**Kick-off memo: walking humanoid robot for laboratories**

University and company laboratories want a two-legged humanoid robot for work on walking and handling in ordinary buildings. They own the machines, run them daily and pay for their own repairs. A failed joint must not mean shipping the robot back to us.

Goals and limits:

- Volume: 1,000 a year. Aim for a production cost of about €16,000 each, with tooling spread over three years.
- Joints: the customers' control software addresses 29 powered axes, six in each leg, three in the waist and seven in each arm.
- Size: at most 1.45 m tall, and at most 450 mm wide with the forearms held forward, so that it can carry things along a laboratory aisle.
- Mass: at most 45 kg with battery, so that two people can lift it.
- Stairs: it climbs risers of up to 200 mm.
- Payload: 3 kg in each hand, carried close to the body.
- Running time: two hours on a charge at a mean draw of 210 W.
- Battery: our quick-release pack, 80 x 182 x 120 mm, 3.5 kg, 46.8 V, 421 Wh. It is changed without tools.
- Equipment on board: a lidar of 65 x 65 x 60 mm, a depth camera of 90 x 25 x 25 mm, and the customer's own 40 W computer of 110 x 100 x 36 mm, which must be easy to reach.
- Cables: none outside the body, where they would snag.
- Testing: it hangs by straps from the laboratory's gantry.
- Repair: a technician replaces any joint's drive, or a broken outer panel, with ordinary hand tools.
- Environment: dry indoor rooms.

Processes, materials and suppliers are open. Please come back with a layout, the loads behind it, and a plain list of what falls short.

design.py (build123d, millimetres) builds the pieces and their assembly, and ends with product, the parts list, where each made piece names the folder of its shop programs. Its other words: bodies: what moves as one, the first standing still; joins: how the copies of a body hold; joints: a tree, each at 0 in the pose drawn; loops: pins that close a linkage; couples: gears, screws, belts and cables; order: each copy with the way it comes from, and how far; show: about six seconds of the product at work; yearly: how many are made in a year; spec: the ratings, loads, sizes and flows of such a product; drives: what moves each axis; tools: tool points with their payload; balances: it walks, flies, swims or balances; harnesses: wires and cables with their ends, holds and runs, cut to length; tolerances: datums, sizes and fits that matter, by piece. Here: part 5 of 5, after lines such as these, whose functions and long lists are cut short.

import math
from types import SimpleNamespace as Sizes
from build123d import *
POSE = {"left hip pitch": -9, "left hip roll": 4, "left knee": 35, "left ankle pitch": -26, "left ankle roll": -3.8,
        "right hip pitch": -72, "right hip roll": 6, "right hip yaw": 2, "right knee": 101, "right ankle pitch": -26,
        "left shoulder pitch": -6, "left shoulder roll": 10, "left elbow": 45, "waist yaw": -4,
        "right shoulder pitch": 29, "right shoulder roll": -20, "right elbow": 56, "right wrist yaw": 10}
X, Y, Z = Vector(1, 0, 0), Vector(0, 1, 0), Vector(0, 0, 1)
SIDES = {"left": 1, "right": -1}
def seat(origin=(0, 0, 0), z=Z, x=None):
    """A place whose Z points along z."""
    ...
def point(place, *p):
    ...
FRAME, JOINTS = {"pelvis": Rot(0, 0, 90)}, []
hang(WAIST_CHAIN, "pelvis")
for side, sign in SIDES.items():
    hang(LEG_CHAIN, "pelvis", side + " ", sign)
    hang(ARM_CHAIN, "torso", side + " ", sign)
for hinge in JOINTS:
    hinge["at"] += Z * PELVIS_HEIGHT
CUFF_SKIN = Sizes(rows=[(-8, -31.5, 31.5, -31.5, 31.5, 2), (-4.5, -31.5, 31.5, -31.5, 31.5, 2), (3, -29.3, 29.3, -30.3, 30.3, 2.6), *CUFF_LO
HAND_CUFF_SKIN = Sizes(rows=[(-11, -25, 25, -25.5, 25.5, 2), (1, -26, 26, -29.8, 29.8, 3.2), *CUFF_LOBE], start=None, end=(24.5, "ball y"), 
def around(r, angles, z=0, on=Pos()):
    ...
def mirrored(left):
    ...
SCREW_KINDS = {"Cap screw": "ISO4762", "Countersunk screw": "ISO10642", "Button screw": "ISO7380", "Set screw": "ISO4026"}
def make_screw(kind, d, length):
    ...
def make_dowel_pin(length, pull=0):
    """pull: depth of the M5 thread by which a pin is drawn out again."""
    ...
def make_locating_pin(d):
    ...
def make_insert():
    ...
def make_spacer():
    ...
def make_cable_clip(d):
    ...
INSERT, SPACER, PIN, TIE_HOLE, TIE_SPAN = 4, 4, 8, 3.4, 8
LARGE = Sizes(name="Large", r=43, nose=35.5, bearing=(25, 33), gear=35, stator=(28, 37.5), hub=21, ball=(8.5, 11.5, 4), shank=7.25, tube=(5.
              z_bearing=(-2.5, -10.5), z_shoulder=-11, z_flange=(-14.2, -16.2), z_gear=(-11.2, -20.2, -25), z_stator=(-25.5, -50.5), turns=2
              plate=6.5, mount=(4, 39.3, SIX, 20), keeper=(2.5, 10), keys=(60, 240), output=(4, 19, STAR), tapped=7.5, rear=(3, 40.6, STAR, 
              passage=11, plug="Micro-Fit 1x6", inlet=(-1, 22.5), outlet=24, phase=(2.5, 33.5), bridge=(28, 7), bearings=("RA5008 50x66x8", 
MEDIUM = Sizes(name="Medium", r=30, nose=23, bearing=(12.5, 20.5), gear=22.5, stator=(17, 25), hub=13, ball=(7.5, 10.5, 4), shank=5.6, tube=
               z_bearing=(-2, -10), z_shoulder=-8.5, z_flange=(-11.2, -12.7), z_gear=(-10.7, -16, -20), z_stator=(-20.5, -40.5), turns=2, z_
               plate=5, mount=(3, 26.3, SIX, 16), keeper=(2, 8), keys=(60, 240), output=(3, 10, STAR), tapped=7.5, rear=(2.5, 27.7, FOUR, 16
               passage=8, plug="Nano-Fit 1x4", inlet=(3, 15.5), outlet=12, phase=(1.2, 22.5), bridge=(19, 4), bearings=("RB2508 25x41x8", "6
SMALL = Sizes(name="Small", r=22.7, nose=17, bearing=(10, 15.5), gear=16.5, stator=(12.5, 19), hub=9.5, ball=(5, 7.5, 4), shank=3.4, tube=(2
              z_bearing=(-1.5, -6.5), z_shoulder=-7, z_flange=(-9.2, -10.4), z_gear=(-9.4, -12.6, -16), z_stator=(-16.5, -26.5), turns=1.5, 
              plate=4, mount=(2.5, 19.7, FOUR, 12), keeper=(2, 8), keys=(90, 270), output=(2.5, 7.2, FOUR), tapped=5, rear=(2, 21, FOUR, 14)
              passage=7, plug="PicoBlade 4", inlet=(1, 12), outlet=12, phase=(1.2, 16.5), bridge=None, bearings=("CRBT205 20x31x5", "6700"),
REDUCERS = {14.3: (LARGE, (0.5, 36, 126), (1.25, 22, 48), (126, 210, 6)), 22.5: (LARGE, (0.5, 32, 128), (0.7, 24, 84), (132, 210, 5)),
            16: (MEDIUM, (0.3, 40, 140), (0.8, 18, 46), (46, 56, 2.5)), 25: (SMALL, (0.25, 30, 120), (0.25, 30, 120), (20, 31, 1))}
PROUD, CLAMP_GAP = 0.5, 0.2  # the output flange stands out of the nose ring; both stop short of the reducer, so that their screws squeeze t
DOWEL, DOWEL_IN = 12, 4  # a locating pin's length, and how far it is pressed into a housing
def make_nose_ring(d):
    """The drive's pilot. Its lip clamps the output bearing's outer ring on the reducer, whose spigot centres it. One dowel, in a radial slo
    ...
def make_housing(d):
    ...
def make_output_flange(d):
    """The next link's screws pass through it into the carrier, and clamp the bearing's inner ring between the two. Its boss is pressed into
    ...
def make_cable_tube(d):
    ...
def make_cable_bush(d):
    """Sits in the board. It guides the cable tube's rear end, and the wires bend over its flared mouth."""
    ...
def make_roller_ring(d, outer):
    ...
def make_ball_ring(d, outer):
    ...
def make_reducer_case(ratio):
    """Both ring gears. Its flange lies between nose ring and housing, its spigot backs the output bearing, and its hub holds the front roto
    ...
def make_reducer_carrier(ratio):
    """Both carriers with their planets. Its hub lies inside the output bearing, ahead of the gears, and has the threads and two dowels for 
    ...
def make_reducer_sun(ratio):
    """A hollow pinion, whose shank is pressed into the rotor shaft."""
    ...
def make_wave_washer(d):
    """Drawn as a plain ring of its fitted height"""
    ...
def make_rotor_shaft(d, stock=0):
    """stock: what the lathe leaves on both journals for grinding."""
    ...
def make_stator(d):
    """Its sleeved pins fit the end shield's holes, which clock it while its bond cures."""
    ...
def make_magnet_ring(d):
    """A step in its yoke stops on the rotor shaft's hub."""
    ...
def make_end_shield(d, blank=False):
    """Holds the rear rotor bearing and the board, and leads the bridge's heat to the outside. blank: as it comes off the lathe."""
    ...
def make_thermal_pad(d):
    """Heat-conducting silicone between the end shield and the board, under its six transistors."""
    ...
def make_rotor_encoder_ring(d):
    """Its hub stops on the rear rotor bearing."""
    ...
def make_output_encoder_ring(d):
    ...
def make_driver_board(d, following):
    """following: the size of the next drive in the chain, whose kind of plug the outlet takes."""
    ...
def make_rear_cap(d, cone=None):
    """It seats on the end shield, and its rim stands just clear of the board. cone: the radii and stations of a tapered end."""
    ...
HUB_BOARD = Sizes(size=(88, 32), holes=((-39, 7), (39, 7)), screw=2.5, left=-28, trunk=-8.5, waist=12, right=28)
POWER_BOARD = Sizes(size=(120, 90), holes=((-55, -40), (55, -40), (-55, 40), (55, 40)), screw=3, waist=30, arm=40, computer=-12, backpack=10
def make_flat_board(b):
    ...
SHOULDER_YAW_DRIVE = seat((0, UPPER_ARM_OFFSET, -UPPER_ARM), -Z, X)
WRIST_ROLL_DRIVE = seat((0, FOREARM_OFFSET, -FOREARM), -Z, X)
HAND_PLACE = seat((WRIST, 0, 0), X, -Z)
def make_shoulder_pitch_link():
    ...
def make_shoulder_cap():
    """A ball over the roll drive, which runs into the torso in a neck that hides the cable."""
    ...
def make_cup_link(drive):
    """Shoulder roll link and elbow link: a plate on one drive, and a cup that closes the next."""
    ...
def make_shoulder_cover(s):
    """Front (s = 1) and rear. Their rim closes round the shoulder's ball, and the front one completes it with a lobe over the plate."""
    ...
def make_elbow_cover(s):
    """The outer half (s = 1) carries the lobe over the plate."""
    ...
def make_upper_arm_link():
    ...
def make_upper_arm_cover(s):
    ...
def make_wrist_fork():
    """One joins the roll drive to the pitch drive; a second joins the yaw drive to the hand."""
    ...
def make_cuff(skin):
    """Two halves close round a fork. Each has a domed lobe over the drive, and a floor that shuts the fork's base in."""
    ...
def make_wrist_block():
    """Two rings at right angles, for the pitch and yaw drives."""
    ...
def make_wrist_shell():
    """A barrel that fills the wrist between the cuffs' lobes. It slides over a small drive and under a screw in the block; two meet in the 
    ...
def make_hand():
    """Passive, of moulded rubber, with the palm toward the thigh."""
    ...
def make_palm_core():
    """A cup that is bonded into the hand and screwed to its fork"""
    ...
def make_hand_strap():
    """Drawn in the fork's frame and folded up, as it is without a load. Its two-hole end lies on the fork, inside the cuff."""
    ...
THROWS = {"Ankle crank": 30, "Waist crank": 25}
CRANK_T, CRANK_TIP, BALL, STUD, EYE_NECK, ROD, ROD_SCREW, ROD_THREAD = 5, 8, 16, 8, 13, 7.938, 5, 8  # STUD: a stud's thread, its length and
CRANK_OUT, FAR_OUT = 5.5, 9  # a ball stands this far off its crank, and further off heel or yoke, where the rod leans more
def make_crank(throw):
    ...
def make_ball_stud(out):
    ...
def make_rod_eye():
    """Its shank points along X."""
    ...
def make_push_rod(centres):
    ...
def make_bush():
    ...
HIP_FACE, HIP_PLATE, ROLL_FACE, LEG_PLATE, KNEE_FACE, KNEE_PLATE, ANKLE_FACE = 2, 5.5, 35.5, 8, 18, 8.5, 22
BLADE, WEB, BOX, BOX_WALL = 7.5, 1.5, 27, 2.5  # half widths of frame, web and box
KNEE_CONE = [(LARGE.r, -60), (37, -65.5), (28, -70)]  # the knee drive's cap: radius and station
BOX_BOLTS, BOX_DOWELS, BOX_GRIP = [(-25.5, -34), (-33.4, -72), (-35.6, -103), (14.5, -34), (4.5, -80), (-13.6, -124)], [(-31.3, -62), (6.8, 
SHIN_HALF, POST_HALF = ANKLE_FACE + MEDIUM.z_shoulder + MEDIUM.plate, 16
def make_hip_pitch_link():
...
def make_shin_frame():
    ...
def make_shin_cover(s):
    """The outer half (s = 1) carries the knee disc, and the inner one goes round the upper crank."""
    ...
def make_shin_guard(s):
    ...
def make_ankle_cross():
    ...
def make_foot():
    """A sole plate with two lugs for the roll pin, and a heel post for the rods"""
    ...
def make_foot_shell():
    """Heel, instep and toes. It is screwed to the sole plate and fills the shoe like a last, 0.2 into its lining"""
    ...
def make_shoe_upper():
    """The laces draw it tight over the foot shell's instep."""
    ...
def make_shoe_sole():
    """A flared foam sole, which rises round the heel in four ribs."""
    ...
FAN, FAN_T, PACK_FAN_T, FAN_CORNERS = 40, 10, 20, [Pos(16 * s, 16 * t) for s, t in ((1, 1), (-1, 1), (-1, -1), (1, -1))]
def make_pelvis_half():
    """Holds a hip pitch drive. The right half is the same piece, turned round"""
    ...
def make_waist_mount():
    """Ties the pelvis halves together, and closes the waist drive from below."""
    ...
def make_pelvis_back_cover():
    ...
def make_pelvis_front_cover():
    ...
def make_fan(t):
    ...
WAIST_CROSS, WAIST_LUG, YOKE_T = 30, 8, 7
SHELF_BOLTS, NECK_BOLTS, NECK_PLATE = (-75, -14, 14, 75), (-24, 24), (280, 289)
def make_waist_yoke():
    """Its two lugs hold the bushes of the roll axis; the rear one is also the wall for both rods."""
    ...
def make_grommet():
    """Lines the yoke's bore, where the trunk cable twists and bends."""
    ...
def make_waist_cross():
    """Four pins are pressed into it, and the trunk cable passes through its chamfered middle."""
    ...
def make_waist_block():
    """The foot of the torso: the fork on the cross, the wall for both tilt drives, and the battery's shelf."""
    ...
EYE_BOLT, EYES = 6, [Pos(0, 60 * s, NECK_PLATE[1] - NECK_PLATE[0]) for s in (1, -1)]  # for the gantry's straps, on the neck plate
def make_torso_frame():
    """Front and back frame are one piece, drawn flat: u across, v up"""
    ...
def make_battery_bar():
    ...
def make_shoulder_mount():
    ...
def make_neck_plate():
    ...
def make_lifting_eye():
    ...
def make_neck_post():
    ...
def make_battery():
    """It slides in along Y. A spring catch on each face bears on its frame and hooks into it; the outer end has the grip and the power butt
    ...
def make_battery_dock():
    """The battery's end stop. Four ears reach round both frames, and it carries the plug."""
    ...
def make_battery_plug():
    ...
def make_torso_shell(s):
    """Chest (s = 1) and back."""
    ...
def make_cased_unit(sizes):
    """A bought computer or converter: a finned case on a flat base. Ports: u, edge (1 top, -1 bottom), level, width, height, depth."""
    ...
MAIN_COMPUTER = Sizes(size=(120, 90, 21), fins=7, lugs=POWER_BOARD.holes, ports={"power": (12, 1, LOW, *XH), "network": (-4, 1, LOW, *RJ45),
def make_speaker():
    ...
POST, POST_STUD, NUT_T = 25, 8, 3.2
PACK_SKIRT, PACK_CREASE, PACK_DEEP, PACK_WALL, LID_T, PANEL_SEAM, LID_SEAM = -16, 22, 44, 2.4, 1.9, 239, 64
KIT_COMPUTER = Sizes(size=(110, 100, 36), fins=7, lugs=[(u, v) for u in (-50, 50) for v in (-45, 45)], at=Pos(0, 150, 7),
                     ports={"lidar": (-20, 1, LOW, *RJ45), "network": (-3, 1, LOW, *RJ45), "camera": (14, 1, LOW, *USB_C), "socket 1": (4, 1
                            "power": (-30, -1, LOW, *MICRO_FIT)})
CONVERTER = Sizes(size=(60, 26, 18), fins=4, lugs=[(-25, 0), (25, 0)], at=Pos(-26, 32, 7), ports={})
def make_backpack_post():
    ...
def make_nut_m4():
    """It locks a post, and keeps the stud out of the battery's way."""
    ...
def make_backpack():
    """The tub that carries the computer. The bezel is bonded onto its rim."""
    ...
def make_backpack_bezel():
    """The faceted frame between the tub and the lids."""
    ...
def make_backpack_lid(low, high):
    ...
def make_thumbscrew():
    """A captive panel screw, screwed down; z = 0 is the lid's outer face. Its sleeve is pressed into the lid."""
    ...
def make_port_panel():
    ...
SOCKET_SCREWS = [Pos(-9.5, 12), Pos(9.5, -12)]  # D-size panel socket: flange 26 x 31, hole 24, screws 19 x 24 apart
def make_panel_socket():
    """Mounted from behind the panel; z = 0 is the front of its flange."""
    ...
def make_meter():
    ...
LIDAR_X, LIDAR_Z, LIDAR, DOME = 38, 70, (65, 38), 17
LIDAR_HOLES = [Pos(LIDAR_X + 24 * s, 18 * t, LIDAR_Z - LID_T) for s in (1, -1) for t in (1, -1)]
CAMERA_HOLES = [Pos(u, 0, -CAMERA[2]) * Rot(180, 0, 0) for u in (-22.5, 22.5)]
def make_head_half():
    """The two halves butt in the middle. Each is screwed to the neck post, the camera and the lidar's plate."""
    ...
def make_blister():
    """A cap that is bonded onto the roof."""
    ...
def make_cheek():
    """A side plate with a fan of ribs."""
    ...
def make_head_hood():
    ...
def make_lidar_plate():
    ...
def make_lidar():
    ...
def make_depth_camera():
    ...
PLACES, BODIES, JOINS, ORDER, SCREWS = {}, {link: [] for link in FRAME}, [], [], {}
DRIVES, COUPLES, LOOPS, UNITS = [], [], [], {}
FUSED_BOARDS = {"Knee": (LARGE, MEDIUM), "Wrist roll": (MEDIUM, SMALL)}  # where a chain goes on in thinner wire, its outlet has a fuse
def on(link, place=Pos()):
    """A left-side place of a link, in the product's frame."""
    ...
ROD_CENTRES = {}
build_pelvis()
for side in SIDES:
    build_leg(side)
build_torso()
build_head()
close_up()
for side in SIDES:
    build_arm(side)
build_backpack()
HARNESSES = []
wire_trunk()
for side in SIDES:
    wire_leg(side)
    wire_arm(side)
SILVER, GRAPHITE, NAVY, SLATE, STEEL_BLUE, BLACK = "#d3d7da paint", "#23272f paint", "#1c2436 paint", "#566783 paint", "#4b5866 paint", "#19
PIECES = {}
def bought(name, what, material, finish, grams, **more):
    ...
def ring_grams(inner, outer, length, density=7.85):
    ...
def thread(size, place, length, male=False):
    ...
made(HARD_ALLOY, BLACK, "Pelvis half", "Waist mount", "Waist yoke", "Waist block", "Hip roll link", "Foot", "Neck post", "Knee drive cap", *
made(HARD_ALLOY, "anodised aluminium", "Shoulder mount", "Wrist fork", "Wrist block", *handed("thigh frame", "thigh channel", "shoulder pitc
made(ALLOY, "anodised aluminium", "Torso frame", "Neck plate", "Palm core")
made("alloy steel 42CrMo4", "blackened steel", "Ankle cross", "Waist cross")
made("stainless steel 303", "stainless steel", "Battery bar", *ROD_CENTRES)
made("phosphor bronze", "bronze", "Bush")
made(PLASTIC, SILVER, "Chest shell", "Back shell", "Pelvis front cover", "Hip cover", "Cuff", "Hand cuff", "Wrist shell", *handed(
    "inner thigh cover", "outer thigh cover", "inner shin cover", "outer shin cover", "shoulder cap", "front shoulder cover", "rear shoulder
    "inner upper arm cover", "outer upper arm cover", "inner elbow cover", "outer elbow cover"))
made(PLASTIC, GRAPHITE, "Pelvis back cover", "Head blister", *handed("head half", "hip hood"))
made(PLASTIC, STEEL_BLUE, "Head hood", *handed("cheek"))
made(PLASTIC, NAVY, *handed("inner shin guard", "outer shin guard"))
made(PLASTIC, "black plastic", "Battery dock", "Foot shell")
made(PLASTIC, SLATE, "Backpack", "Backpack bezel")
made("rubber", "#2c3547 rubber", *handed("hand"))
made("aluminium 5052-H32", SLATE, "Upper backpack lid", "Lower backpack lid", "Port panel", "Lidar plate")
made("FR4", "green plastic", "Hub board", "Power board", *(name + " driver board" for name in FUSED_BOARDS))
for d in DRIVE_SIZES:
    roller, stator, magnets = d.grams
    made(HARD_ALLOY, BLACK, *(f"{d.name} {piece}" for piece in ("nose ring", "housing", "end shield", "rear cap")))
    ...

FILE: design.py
for ratio, (d, *_, masses) in REDUCERS.items():
    for part, grams in zip(("case", "carrier", "sun"), masses):
        bought(f"Reducer {ratio:g} {part}", f"flanged two-stage hollow planetary reducer {ratio:g}:1, {2 * d.gear:g} mm", "steel", "blackened steel", grams)
    PIECES[f"Reducer {ratio:g} carrier"]["threads"] = [thread(d.output[0], p, d.tapped) for p in around(d.output[1], d.output[2], d.z_bearing[0] - CLAMP_GAP)]
for size in (2.5, 3):
    PIECES[f"Dowel pin {size:g}x{DOWEL}"] = {"bought": f"ISO2338 {size:g}x{DOWEL}"}
bought(f"Dowel pin 4x{DOWEL}", f"hardened dowel pin 4 x {DOWEL} to ISO 8734", "bearing steel 100Cr6", "steel", ring_grams(0, 2, DOWEL))
for name, (kind, size, length) in SCREWS.items():
    PIECES[name] = {"bought": f"{SCREW_KINDS[kind]} M{size:g}x{length:g}"}
PIECES |= {"Insert": {"bought": "INSERT M3x4"}, "Ankle pin": {"bought": f"ISO2338 {PIN}x{2 * POST_HALF}"}, "Nut M4": {"bought": "ISO4032 M4"}}
bought("Waist pin", f"hardened pull dowel {PIN} x {2 * WAIST_LUG} with M5 thread", "bearing steel 100Cr6", "steel", 5.4)
bought("Grommet", "flanged rubber sleeve for a 13 mm hole in a 7 mm plate, bore 11", "rubber", "black rubber", 0.5)
bought("Spacer", "nylon spacer 6 x 3.2 x 4", "PA6", "white plastic", 0.1)
for name, grams in (("Short ball stud", 17), ("Long ball stud", 19)):
    bought(name, "wide-angle rod end M5 with ball stud M8", "bearing steel 100Cr6", "blackened steel", grams, threads=[thread(STUD, Pos(), STUD, True)])
bought("Rod eye", "wide-angle rod end M5 with ball stud M8", "bearing steel 100Cr6", "blackened steel", 8, threads=[thread(ROD_SCREW, seat(X * EYE_NECK, -X), ROD_THREAD, True)])
bought("Lifting eye", "eye bolt M6 with a long collar", "steel", "zinc steel", 15, threads=[thread(EYE_BOLT, Pos(), NECK_PLATE[1] - NECK_PLATE[0], True)])
bought("Backpack post", "hexagon standoff M4 x 25, male and female", "steel", "zinc steel", 8, threads=[thread(4, Pos(), POST_STUD, True), thread(4, Pos(0, 0, POST), 10)])
bought("Shoe upper", "laced trainer, size 39", "fabric", "#171e30 fabric", 110)
bought("Shoe sole", "laced trainer, size 39", "foam", "#3f4c68 rubber", 170)
bought("Battery", "quick-release lithium battery 13S, 46.8 V 9 Ah 421 Wh, with power switch, 25 A fuse, protection board and thermistor", "PC-ABS V0", SILVER, 3500)
bought("Battery plug", "blind-mate panel plug, two 3.5 mm pins, 30 A", "PA6", "yellow plastic", 10)

bought("Main computer", "eight-core computer module 12 V 20 W with heat sink, wireless network and radio", "aluminium", "black paint", 320)
bought("Kit computer", "embedded GPU computer 12 V 40 W with heat sink", "aluminium", "black paint", 650)
bought("Converter", "DC converter 48 V to 12 V 60 W, potted, with leads", "aluminium", "aluminium", 70)
bought("Fan", "fan 40 x 40 x 10, 12 V 1 W", "PBT-GF30", "black plastic", 15)
bought("Backpack fan", "fan 40 x 40 x 20, 12 V 4 W, 7 l/s", "PBT-GF30", "black plastic", 32)
bought("Speaker", "speaker and microphone module 5 W", "ABS", "black plastic", 15)
bought("Hand strap", "webbing strap 15 mm with buckle and two-hole steel end", "PA6", "#171e30 fabric", 12)
bought("Thumbscrew", "captive thumbscrew M3 with press-in sleeve, for a 1.9 mm sheet", "steel", "nickel", 4, threads=[thread(3, Pos(0, 0, -LID_T), 4, True)])
bought("Meter", "panel voltmeter 8 to 80 V, with leads", "ABS", "black plastic", 25)
bought("Panel socket", "D-size USB panel socket with lead", "zinc", "nickel", 25, threads=[thread(3, p, 4) for p in SOCKET_SCREWS])
bought("Lidar", "3D lidar 65 x 65 x 60, 12 V 6.5 W, with supply and network leads", "aluminium", "#58c9c9 plastic", 265, threads=[thread(3, Pos(p.position.X - LIDAR_X, p.position.Y) * Rot(180, 0, 0), 6) for p in LIDAR_HOLES])
bought("Depth camera", "depth camera 90 x 25 x 25, with USB lead", "aluminium", "dark grey paint", 75, threads=[thread(3, p, 5) for p in CAMERA_HOLES])

# A thigh channel bears on the frame's blade and on its head. In each piece one set-up mills both levels, and holds the step between them closely.
TOLERANCES = {}
for side, sign in SIDES.items():
    blade, head = [[(x, y * sign * s, z) for s in (1, -1)] for x, y, z in ((BOX_DOWELS[0][0] - 4, BLADE, BOX_DOWELS[0][1]), (0, BOX - BOX_WALL, -LEG_PLATE / 2))]
    for piece, faces in (("frame", head + blade), ("channel", head[:1] + blade[:1])):
        TOLERANCES[f"{side.capitalize()} thigh {piece}"] = {"datums": blade[:1], "features": [{"at": at, "place": 0.015} for at in faces]}

ARMS_DOWN = {"left shoulder roll": 16, "right shoulder roll": -16, "right wrist yaw": 0}
GAIT = [
    {"right hip pitch": -45, "right knee": 60, "right ankle pitch": -15, "right hip roll": 0, "left hip pitch": 12, "left knee": 30, "left ankle pitch": -15, "left ankle roll": 0, **ARMS_DOWN},
    {"right hip pitch": -9, "right knee": 35, "right ankle pitch": -26, "right hip roll": -4, "right ankle roll": 4, "left hip pitch": -75, "left knee": 120, "left ankle pitch": -30, "left hip roll": 0,
     "left shoulder pitch": 29, "right shoulder pitch": -10, "left elbow": 56, "right elbow": 40, "waist yaw": 6},
    {"left hip pitch": -20, "left knee": 42, "left ankle pitch": -22, "left hip roll": 4, "left ankle roll": -4, "left hip yaw": 12, "right hip yaw": -8, "right hip pitch": -18, "right knee": 38, "right ankle pitch": -20},
    {"waist yaw": 35, "waist pitch": 12, "waist roll": 6, "left shoulder pitch": -60, "right shoulder pitch": -60, "left shoulder yaw": 10, "right shoulder yaw": -10, "left elbow": 20, "right elbow": 20,
     "left wrist roll": -70, "right wrist roll": 70, "left wrist pitch": 20, "right wrist pitch": 20, "left wrist yaw": 25, "right wrist yaw": -25},
    {"waist yaw": -20, "waist pitch": 0, "waist roll": 0, "right shoulder roll": -50, "right elbow": -40, "right wrist roll": -50, "left shoulder pitch": -6, "left elbow": 45},
]
GAIT.append({joint: POSE.get(joint, 0) for move in GAIT for joint in move})


def copies(name, piece):
    return [place * piece for place in PLACES[name]]


if __name__ == "__main__":
    cheek = make_cheek()
    elbow_link = make_cup_link(WRIST_ROLL_DRIVE)
    front_shoulder_cover = make_shoulder_cover(1)
    hand = make_hand()
    head_half = make_head_half()
    hip_hood = make_hip_hood()
    hip_pitch_link = make_hip_pitch_link()
    inner_elbow_cover = make_elbow_cover(-1)
    inner_shin_cover = make_shin_cover(-1)
    inner_shin_guard = make_shin_guard(-1)
    inner_thigh_cover = make_thigh_cover(-1)
    inner_upper_arm_cover = make_upper_arm_cover(-1)
    outer_elbow_cover = make_elbow_cover(1)
    outer_shin_cover = make_shin_cover(1)
    outer_shin_guard = make_shin_guard(1)
    outer_thigh_cover = make_thigh_cover(1)
    outer_upper_arm_cover = make_upper_arm_cover(1)
    rear_shoulder_cover = make_shoulder_cover(-1)
    shin_frame = make_shin_frame()
    shoulder_cap = make_shoulder_cap()
    shoulder_pitch_link = make_shoulder_pitch_link()
    shoulder_roll_link = make_cup_link(SHOULDER_YAW_DRIVE)
    thigh_channel = make_thigh_channel()
    thigh_frame = make_thigh_frame()
    upper_arm_link = make_upper_arm_link()
    assembly = Compound(children=[
        *copies("Ankle crank", make_crank(THROWS["Ankle crank"])),  # Ankle crank
        *copies("Ankle cross", make_ankle_cross()),  # Ankle cross
        *copies("Back shell", make_torso_shell(-1)),  # Back shell
        *copies("Backpack", make_backpack()),  # Backpack
        *copies("Backpack bezel", make_backpack_bezel()),  # Backpack bezel
        *copies("Battery bar", make_battery_bar()),  # Battery bar
        *copies("Battery dock", make_battery_dock()),  # Battery dock
        *copies("Bush", make_bush()),  # Bush
        *copies("Chest shell", make_torso_shell(1)),  # Chest shell
        *copies("Cuff", make_cuff(CUFF_SKIN)),  # Cuff
        *copies("Foot", make_foot()),  # Foot
        *copies("Foot shell", make_foot_shell()),  # Foot shell
        *copies("Hand cuff", make_cuff(HAND_CUFF_SKIN)),  # Hand cuff
        *copies("Head blister", make_blister()),  # Head blister
        *copies("Head hood", make_head_hood()),  # Head hood
        *copies("Hip cover", make_hip_cover()),  # Hip cover
        *copies("Hip roll link", make_hip_roll_link()),  # Hip roll link
        *copies("Hub board", make_flat_board(HUB_BOARD)),  # Hub board
        *copies("Knee drive cap", make_rear_cap(LARGE, KNEE_CONE)),  # Knee drive cap
        *copies("Knee driver board", make_driver_board(*FUSED_BOARDS["Knee"])),  # Knee driver board
        *copies("Large cable bush", make_cable_bush(LARGE)),  # Large cable bush
        *copies("Large cable tube", make_cable_tube(LARGE)),  # Large cable tube
        *copies("Large driver board", make_driver_board(LARGE, LARGE)),  # Large driver board
        *copies("Large end shield", make_end_shield(LARGE)),  # Large end shield
        *copies("Large housing", make_housing(LARGE)),  # Large housing
        *copies("Large nose ring", make_nose_ring(LARGE)),  # Large nose ring
        *copies("Large output flange", make_output_flange(LARGE)),  # Large output flange
        *copies("Large rear cap", make_rear_cap(LARGE)),  # Large rear cap
        *copies("Large rotor shaft", make_rotor_shaft(LARGE)),  # Large rotor shaft
        *copies("Large thermal pad", make_thermal_pad(LARGE)),  # Large thermal pad
        *copies("Left cheek", cheek),  # Left cheek
        *copies("Left elbow link", elbow_link),  # Left elbow link
        *copies("Left front shoulder cover", front_shoulder_cover),  # Left front shoulder cover
        *copies("Left hand", hand),  # Left hand
        *copies("Left head half", head_half),  # Left head half
        *copies("Left hip hood", hip_hood),  # Left hip hood
        *copies("Left hip pitch link", hip_pitch_link),  # Left hip pitch link
        *copies("Left inner elbow cover", inner_elbow_cover),  # Left inner elbow cover
        *copies("Left inner shin cover", inner_shin_cover),  # Left inner shin cover
        *copies("Left inner shin guard", inner_shin_guard),  # Left inner shin guard
        *copies("Left inner thigh cover", inner_thigh_cover),  # Left inner thigh cover
        *copies("Left inner upper arm cover", inner_upper_arm_cover),  # Left inner upper arm cover
        *copies("Left outer elbow cover", outer_elbow_cover),  # Left outer elbow cover
        *copies("Left outer shin cover", outer_shin_cover),  # Left outer shin cover
        *copies("Left outer shin guard", outer_shin_guard),  # Left outer shin guard
        *copies("Left outer thigh cover", outer_thigh_cover),  # Left outer thigh cover
        *copies("Left outer upper arm cover", outer_upper_arm_cover),  # Left outer upper arm cover
        *copies("Left rear shoulder cover", rear_shoulder_cover),  # Left rear shoulder cover
        *copies("Left shin frame", shin_frame),  # Left shin frame
        *copies("Left shoulder cap", shoulder_cap),  # Left shoulder cap
        *copies("Left shoulder pitch link", shoulder_pitch_link),  # Left shoulder pitch link
        *copies("Left shoulder roll link", shoulder_roll_link),  # Left shoulder roll link
        *copies("Left thigh channel", thigh_channel),  # Left thigh channel
        *copies("Left thigh frame", thigh_frame),  # Left thigh frame
        *copies("Left upper arm link", upper_arm_link),  # Left upper arm link
        *copies("Lidar plate", make_lidar_plate()),  # Lidar plate
        *copies("Lower ankle rod", make_push_rod(ROD_CENTRES["Lower ankle rod"])),  # Lower ankle rod
        *copies("Lower backpack lid", make_backpack_lid(0, LID_SEAM)),  # Lower backpack lid
        *copies("Medium cable bush", make_cable_bush(MEDIUM)),  # Medium cable bush
        *copies("Medium cable tube", make_cable_tube(MEDIUM)),  # Medium cable tube
        *copies("Medium driver board", make_driver_board(MEDIUM, MEDIUM)),  # Medium driver board
        *copies("Medium end shield", make_end_shield(MEDIUM)),  # Medium end shield
        *copies("Medium housing", make_housing(MEDIUM)),  # Medium housing
        *copies("Medium nose ring", make_nose_ring(MEDIUM)),  # Medium nose ring
        *copies("Medium output flange", make_output_flange(MEDIUM)),  # Medium output flange
        *copies("Medium rear cap", make_rear_cap(MEDIUM)),  # Medium rear cap
        *copies("Medium rotor shaft", make_rotor_shaft(MEDIUM)),  # Medium rotor shaft
        *copies("Medium thermal pad", make_thermal_pad(MEDIUM)),  # Medium thermal pad
        *copies("Neck plate", make_neck_plate()),  # Neck plate
        *copies("Neck post", make_neck_post()),  # Neck post
        *copies("Palm core", make_palm_core()),  # Palm core
        *copies("Pelvis back cover", make_pelvis_back_cover()),  # Pelvis back cover
        *copies("Pelvis front cover", make_pelvis_front_cover()),  # Pelvis front cover
        *copies("Pelvis half", make_pelvis_half()),  # Pelvis half
        *copies("Port panel", make_port_panel()),  # Port panel
        *copies("Power board", make_flat_board(POWER_BOARD)),  # Power board
        *copies("Right cheek", mirrored(cheek)),  # Right cheek
        *copies("Right elbow link", mirrored(elbow_link)),  # Right elbow link
        *copies("Right front shoulder cover", mirrored(front_shoulder_cover)),  # Right front shoulder cover
        *copies("Right hand", mirrored(hand)),  # Right hand
        *copies("Right head half", mirrored(head_half)),  # Right head half
        *copies("Right hip hood", mirrored(hip_hood)),  # Right hip hood
        *copies("Right hip pitch link", mirrored(hip_pitch_link)),  # Right hip pitch link
        *copies("Right inner elbow cover", mirrored(inner_elbow_cover)),  # Right inner elbow cover
        *copies("Right inner shin cover", mirrored(inner_shin_cover)),  # Right inner shin cover
        *copies("Right inner shin guard", mirrored(inner_shin_guard)),  # Right inner shin guard
        *copies("Right inner thigh cover", mirrored(inner_thigh_cover)),  # Right inner thigh cover
        *copies("Right inner upper arm cover", mirrored(inner_upper_arm_cover)),  # Right inner upper arm cover
        *copies("Right outer elbow cover", mirrored(outer_elbow_cover)),  # Right outer elbow cover
        *copies("Right outer shin cover", mirrored(outer_shin_cover)),  # Right outer shin cover
        *copies("Right outer shin guard", mirrored(outer_shin_guard)),  # Right outer shin guard
        *copies("Right outer thigh cover", mirrored(outer_thigh_cover)),  # Right outer thigh cover
        *copies("Right outer upper arm cover", mirrored(outer_upper_arm_cover)),  # Right outer upper arm cover
        *copies("Right rear shoulder cover", mirrored(rear_shoulder_cover)),  # Right rear shoulder cover
        *copies("Right shin frame", mirrored(shin_frame)),  # Right shin frame
        *copies("Right shoulder cap", mirrored(shoulder_cap)),  # Right shoulder cap
        *copies("Right shoulder pitch link", mirrored(shoulder_pitch_link)),  # Right shoulder pitch link
        *copies("Right shoulder roll link", mirrored(shoulder_roll_link)),  # Right shoulder roll link
        *copies("Right thigh channel", mirrored(thigh_channel)),  # Right thigh channel
        *copies("Right thigh frame", mirrored(thigh_frame)),  # Right thigh frame
        *copies("Right upper arm link", mirrored(upper_arm_link)),  # Right upper arm link
        *copies("Shoulder mount", make_shoulder_mount()),  # Shoulder mount
        *copies("Small cable bush", make_cable_bush(SMALL)),  # Small cable bush
        *copies("Small cable tube", make_cable_tube(SMALL)),  # Small cable tube
        *copies("Small driver board", make_driver_board(SMALL, SMALL)),  # Small driver board
        *copies("Small end shield", make_end_shield(SMALL)),  # Small end shield
        *copies("Small housing", make_housing(SMALL)),  # Small housing
        *copies("Small nose ring", make_nose_ring(SMALL)),  # Small nose ring
        *copies("Small output flange", make_output_flange(SMALL)),  # Small output flange
        *copies("Small rear cap", make_rear_cap(SMALL)),  # Small rear cap
        *copies("Small rotor shaft", make_rotor_shaft(SMALL)),  # Small rotor shaft
        *copies("Torso frame", make_torso_frame()),  # Torso frame
        *copies("Upper ankle rod", make_push_rod(ROD_CENTRES["Upper ankle rod"])),  # Upper ankle rod
        *copies("Upper backpack lid", make_backpack_lid(LID_SEAM, PANEL_SEAM)),  # Upper backpack lid
        *copies("Waist block", make_waist_block()),  # Waist block
        *copies("Waist crank", make_crank(THROWS["Waist crank"])),  # Waist crank
        *copies("Waist cross", make_waist_cross()),  # Waist cross
        *copies("Waist mount", make_waist_mount()),  # Waist mount
        *copies("Waist rod", make_push_rod(ROD_CENTRES["Waist rod"])),  # Waist rod
        *copies("Waist yoke", make_waist_yoke()),  # Waist yoke
        *copies("Wrist block", make_wrist_block()),  # Wrist block
        *copies("Wrist fork", make_wrist_fork()),  # Wrist fork
        *copies("Wrist roll driver board", make_driver_board(*FUSED_BOARDS["Wrist roll"])),  # Wrist roll driver board
        *copies("Wrist shell", make_wrist_shell()),  # Wrist shell
        *copies("Ankle pin", make_dowel_pin(2 * POST_HALF)),  # Ankle pin
        *copies("Backpack fan", make_fan(PACK_FAN_T)),  # Backpack fan
        *copies("Backpack post", make_backpack_post()),  # Backpack post
        *copies("Battery", make_battery()),  # Battery
        *copies("Battery plug", make_battery_plug()),  # Battery plug
        *copies("Converter", make_cased_unit(CONVERTER)),  # Converter
        *copies("Depth camera", make_depth_camera()),  # Depth camera
        *copies("Dowel pin 2.5x12", make_locating_pin(2.5)),  # Dowel pin 2.5x12
        *copies("Dowel pin 3x12", make_locating_pin(3)),  # Dowel pin 3x12
        *copies("Dowel pin 4x12", make_locating_pin(4)),  # Dowel pin 4x12
        *copies("Fan", make_fan(FAN_T)),  # Fan
        *copies("Grommet", make_grommet()),  # Grommet
        *copies("Hand strap", make_hand_strap()),  # Hand strap
        *copies("Insert", make_insert()),  # Insert
        *copies("Kit computer", make_cased_unit(KIT_COMPUTER)),  # Kit computer
        *copies("Large cable clip", make_cable_clip(LARGE)),  # Large cable clip
        *copies("Large magnet ring", make_magnet_ring(LARGE)),  # Large magnet ring
        *copies("Large output encoder ring", make_output_encoder_ring(LARGE)),  # Large output encoder ring
        *copies("Large roller bearing inner ring", make_roller_ring(LARGE, False)),  # Large roller bearing inner ring
        *copies("Large roller bearing outer ring", make_roller_ring(LARGE, True)),  # Large roller bearing outer ring
        *copies("Large rotor bearing inner ring", make_ball_ring(LARGE, False)),  # Large rotor bearing inner ring
        *copies("Large rotor bearing outer ring", make_ball_ring(LARGE, True)),  # Large rotor bearing outer ring
        *copies("Large rotor encoder ring", make_rotor_encoder_ring(LARGE)),  # Large rotor encoder ring
        *copies("Large stator", make_stator(LARGE)),  # Large stator
        *copies("Large wave washer", make_wave_washer(LARGE)),  # Large wave washer
        *copies("Lidar", make_lidar()),  # Lidar
        *copies("Lifting eye", make_lifting_eye()),  # Lifting eye
        *copies("Long ball stud", make_ball_stud(FAR_OUT)),  # Long ball stud
        *copies("Main computer", make_cased_unit(MAIN_COMPUTER)),  # Main computer
        *copies("Medium cable clip", make_cable_clip(MEDIUM)),  # Medium cable clip
        *copies("Medium magnet ring", make_magnet_ring(MEDIUM)),  # Medium magnet ring
        *copies("Medium output encoder ring", make_output_encoder_ring(MEDIUM)),  # Medium output encoder ring
        *copies("Medium roller bearing inner ring", make_roller_ring(MEDIUM, False)),  # Medium roller bearing inner ring
        *copies("Medium roller bearing outer ring", make_roller_ring(MEDIUM, True)),  # Medium roller bearing outer ring
        *copies("Medium rotor bearing inner ring", make_ball_ring(MEDIUM, False)),  # Medium rotor bearing inner ring
        *copies("Medium rotor bearing outer ring", make_ball_ring(MEDIUM, True)),  # Medium rotor bearing outer ring
        *copies("Medium rotor encoder ring", make_rotor_encoder_ring(MEDIUM)),  # Medium rotor encoder ring
        *copies("Medium stator", make_stator(MEDIUM)),  # Medium stator
        *copies("Medium wave washer", make_wave_washer(MEDIUM)),  # Medium wave washer
        *copies("Meter", make_meter()),  # Meter
        *copies("Nut M4", make_nut_m4()),  # Nut M4
        *copies("Panel socket", make_panel_socket()),  # Panel socket
        *copies("Reducer 14.3 carrier", make_reducer_carrier(14.3)),  # Reducer 14.3 carrier
        *copies("Reducer 14.3 case", make_reducer_case(14.3)),  # Reducer 14.3 case
        *copies("Reducer 14.3 sun", make_reducer_sun(14.3)),  # Reducer 14.3 sun
        *copies("Reducer 16 carrier", make_reducer_carrier(16)),  # Reducer 16 carrier
        *copies("Reducer 16 case", make_reducer_case(16)),  # Reducer 16 case
        *copies("Reducer 16 sun", make_reducer_sun(16)),  # Reducer 16 sun
        *copies("Reducer 22.5 carrier", make_reducer_carrier(22.5)),  # Reducer 22.5 carrier
        *copies("Reducer 22.5 case", make_reducer_case(22.5)),  # Reducer 22.5 case
        *copies("Reducer 22.5 sun", make_reducer_sun(22.5)),  # Reducer 22.5 sun
        *copies("Reducer 25 carrier", make_reducer_carrier(25)),  # Reducer 25 carrier
        *copies("Reducer 25 case", make_reducer_case(25)),  # Reducer 25 case
        *copies("Reducer 25 sun", make_reducer_sun(25)),  # Reducer 25 sun
        *copies("Rod eye", make_rod_eye()),  # Rod eye
        *copies("Shoe sole", make_shoe_sole()),  # Shoe sole
        *copies("Shoe upper", make_shoe_upper()),  # Shoe upper
        *copies("Short ball stud", make_ball_stud(CRANK_OUT)),  # Short ball stud
        *copies("Small cable clip", make_cable_clip(SMALL)),  # Small cable clip
        *copies("Small magnet ring", make_magnet_ring(SMALL)),  # Small magnet ring
        *copies("Small output encoder ring", make_output_encoder_ring(SMALL)),  # Small output encoder ring
        *copies("Small roller bearing inner ring", make_roller_ring(SMALL, False)),  # Small roller bearing inner ring
        *copies("Small roller bearing outer ring", make_roller_ring(SMALL, True)),  # Small roller bearing outer ring
        *copies("Small rotor bearing inner ring", make_ball_ring(SMALL, False)),  # Small rotor bearing inner ring
        *copies("Small rotor bearing outer ring", make_ball_ring(SMALL, True)),  # Small rotor bearing outer ring
        *copies("Small rotor encoder ring", make_rotor_encoder_ring(SMALL)),  # Small rotor encoder ring
        *copies("Small stator", make_stator(SMALL)),  # Small stator
        *copies("Small wave washer", make_wave_washer(SMALL)),  # Small wave washer
        *copies("Spacer", make_spacer()),  # Spacer
        *copies("Speaker", make_speaker()),  # Speaker
        *copies("Thumbscrew", make_thumbscrew()),  # Thumbscrew
        *copies("Waist pin", make_dowel_pin(2 * WAIST_LUG, pull=6)),  # Waist pin
        *copies("Button screw M2.5x5", make_screw("Button screw", 2.5, 5)),  # Button screw M2.5x5
        *copies("Button screw M3x6", make_screw("Button screw", 3, 6)),  # Button screw M3x6
        *copies("Button screw M4x10", make_screw("Button screw", 4, 10)),  # Button screw M4x10
        *copies("Button screw M4x14", make_screw("Button screw", 4, 14)),  # Button screw M4x14
        *copies("Cap screw M2.5x10", make_screw("Cap screw", 2.5, 10)),  # Cap screw M2.5x10
        *copies("Cap screw M2.5x12", make_screw("Cap screw", 2.5, 12)),  # Cap screw M2.5x12
        *copies("Cap screw M2.5x16", make_screw("Cap screw", 2.5, 16)),  # Cap screw M2.5x16
        *copies("Cap screw M2.5x25", make_screw("Cap screw", 2.5, 25)),  # Cap screw M2.5x25
        *copies("Cap screw M2x14", make_screw("Cap screw", 2, 14)),  # Cap screw M2x14
        *copies("Cap screw M2x6", make_screw("Cap screw", 2, 6)),  # Cap screw M2x6
        *copies("Cap screw M3x10", make_screw("Cap screw", 3, 10)),  # Cap screw M3x10
        *copies("Cap screw M3x14", make_screw("Cap screw", 3, 14)),  # Cap screw M3x14
        *copies("Cap screw M3x16", make_screw("Cap screw", 3, 16)),  # Cap screw M3x16
        *copies("Cap screw M3x18", make_screw("Cap screw", 3, 18)),  # Cap screw M3x18
        *copies("Cap screw M3x25", make_screw("Cap screw", 3, 25)),  # Cap screw M3x25
        *copies("Cap screw M3x8", make_screw("Cap screw", 3, 8)),  # Cap screw M3x8
        *copies("Cap screw M4x12", make_screw("Cap screw", 4, 12)),  # Cap screw M4x12
        *copies("Cap screw M4x14", make_screw("Cap screw", 4, 14)),  # Cap screw M4x14
        *copies("Cap screw M4x16", make_screw("Cap screw", 4, 16)),  # Cap screw M4x16
        *copies("Cap screw M4x20", make_screw("Cap screw", 4, 20)),  # Cap screw M4x20
        *copies("Cap screw M5x16", make_screw("Cap screw", 5, 16)),  # Cap screw M5x16
        *copies("Cap screw M5x18", make_screw("Cap screw", 5, 18)),  # Cap screw M5x18
        *copies("Countersunk screw M2.5x10", make_screw("Countersunk screw", 2.5, 10)),  # Countersunk screw M2.5x10
        *copies("Countersunk screw M2.5x12", make_screw("Countersunk screw", 2.5, 12)),  # Countersunk screw M2.5x12
        *copies("Countersunk screw M2x8", make_screw("Countersunk screw", 2, 8)),  # Countersunk screw M2x8
        *copies("Countersunk screw M3x12", make_screw("Countersunk screw", 3, 12)),  # Countersunk screw M3x12
        *copies("Countersunk screw M3x16", make_screw("Countersunk screw", 3, 16)),  # Countersunk screw M3x16
        *copies("Countersunk screw M3x25", make_screw("Countersunk screw", 3, 25)),  # Countersunk screw M3x25
        *copies("Countersunk screw M4x16", make_screw("Countersunk screw", 4, 16)),  # Countersunk screw M4x16
        *copies("Set screw M3x4", make_screw("Set screw", 3, 4)),  # Set screw M3x4
    ])

product = {
    "name": "Bipedal humanoid robot with sensor head and backpack",
    "yearly": 1000,
    "pieces": PIECES, "bodies": BODIES, "joins": JOINS, "joints": JOINTS, "loops": LOOPS, "couples": COUPLES, "drives": DRIVES,
    "tools": [{"on": f"{side.capitalize()} hand-1", "at": point(on(side + " hand", HAND_PLACE), 0, 0, 45), "payload_kg": 3} for side in SIDES],
    "balances": True,
    "harnesses": HARNESSES,
    "order": ORDER,
    "show": [{"move": {joint: angle - POSE.get(joint, 0) for joint, angle in move.items()}, "seconds": 1} for move in GAIT],
    "tolerances": TOLERANCES,
    "spec": {"grams": 38000, "volts": 46.8, "watts": 210, "run_hours": 2},
}
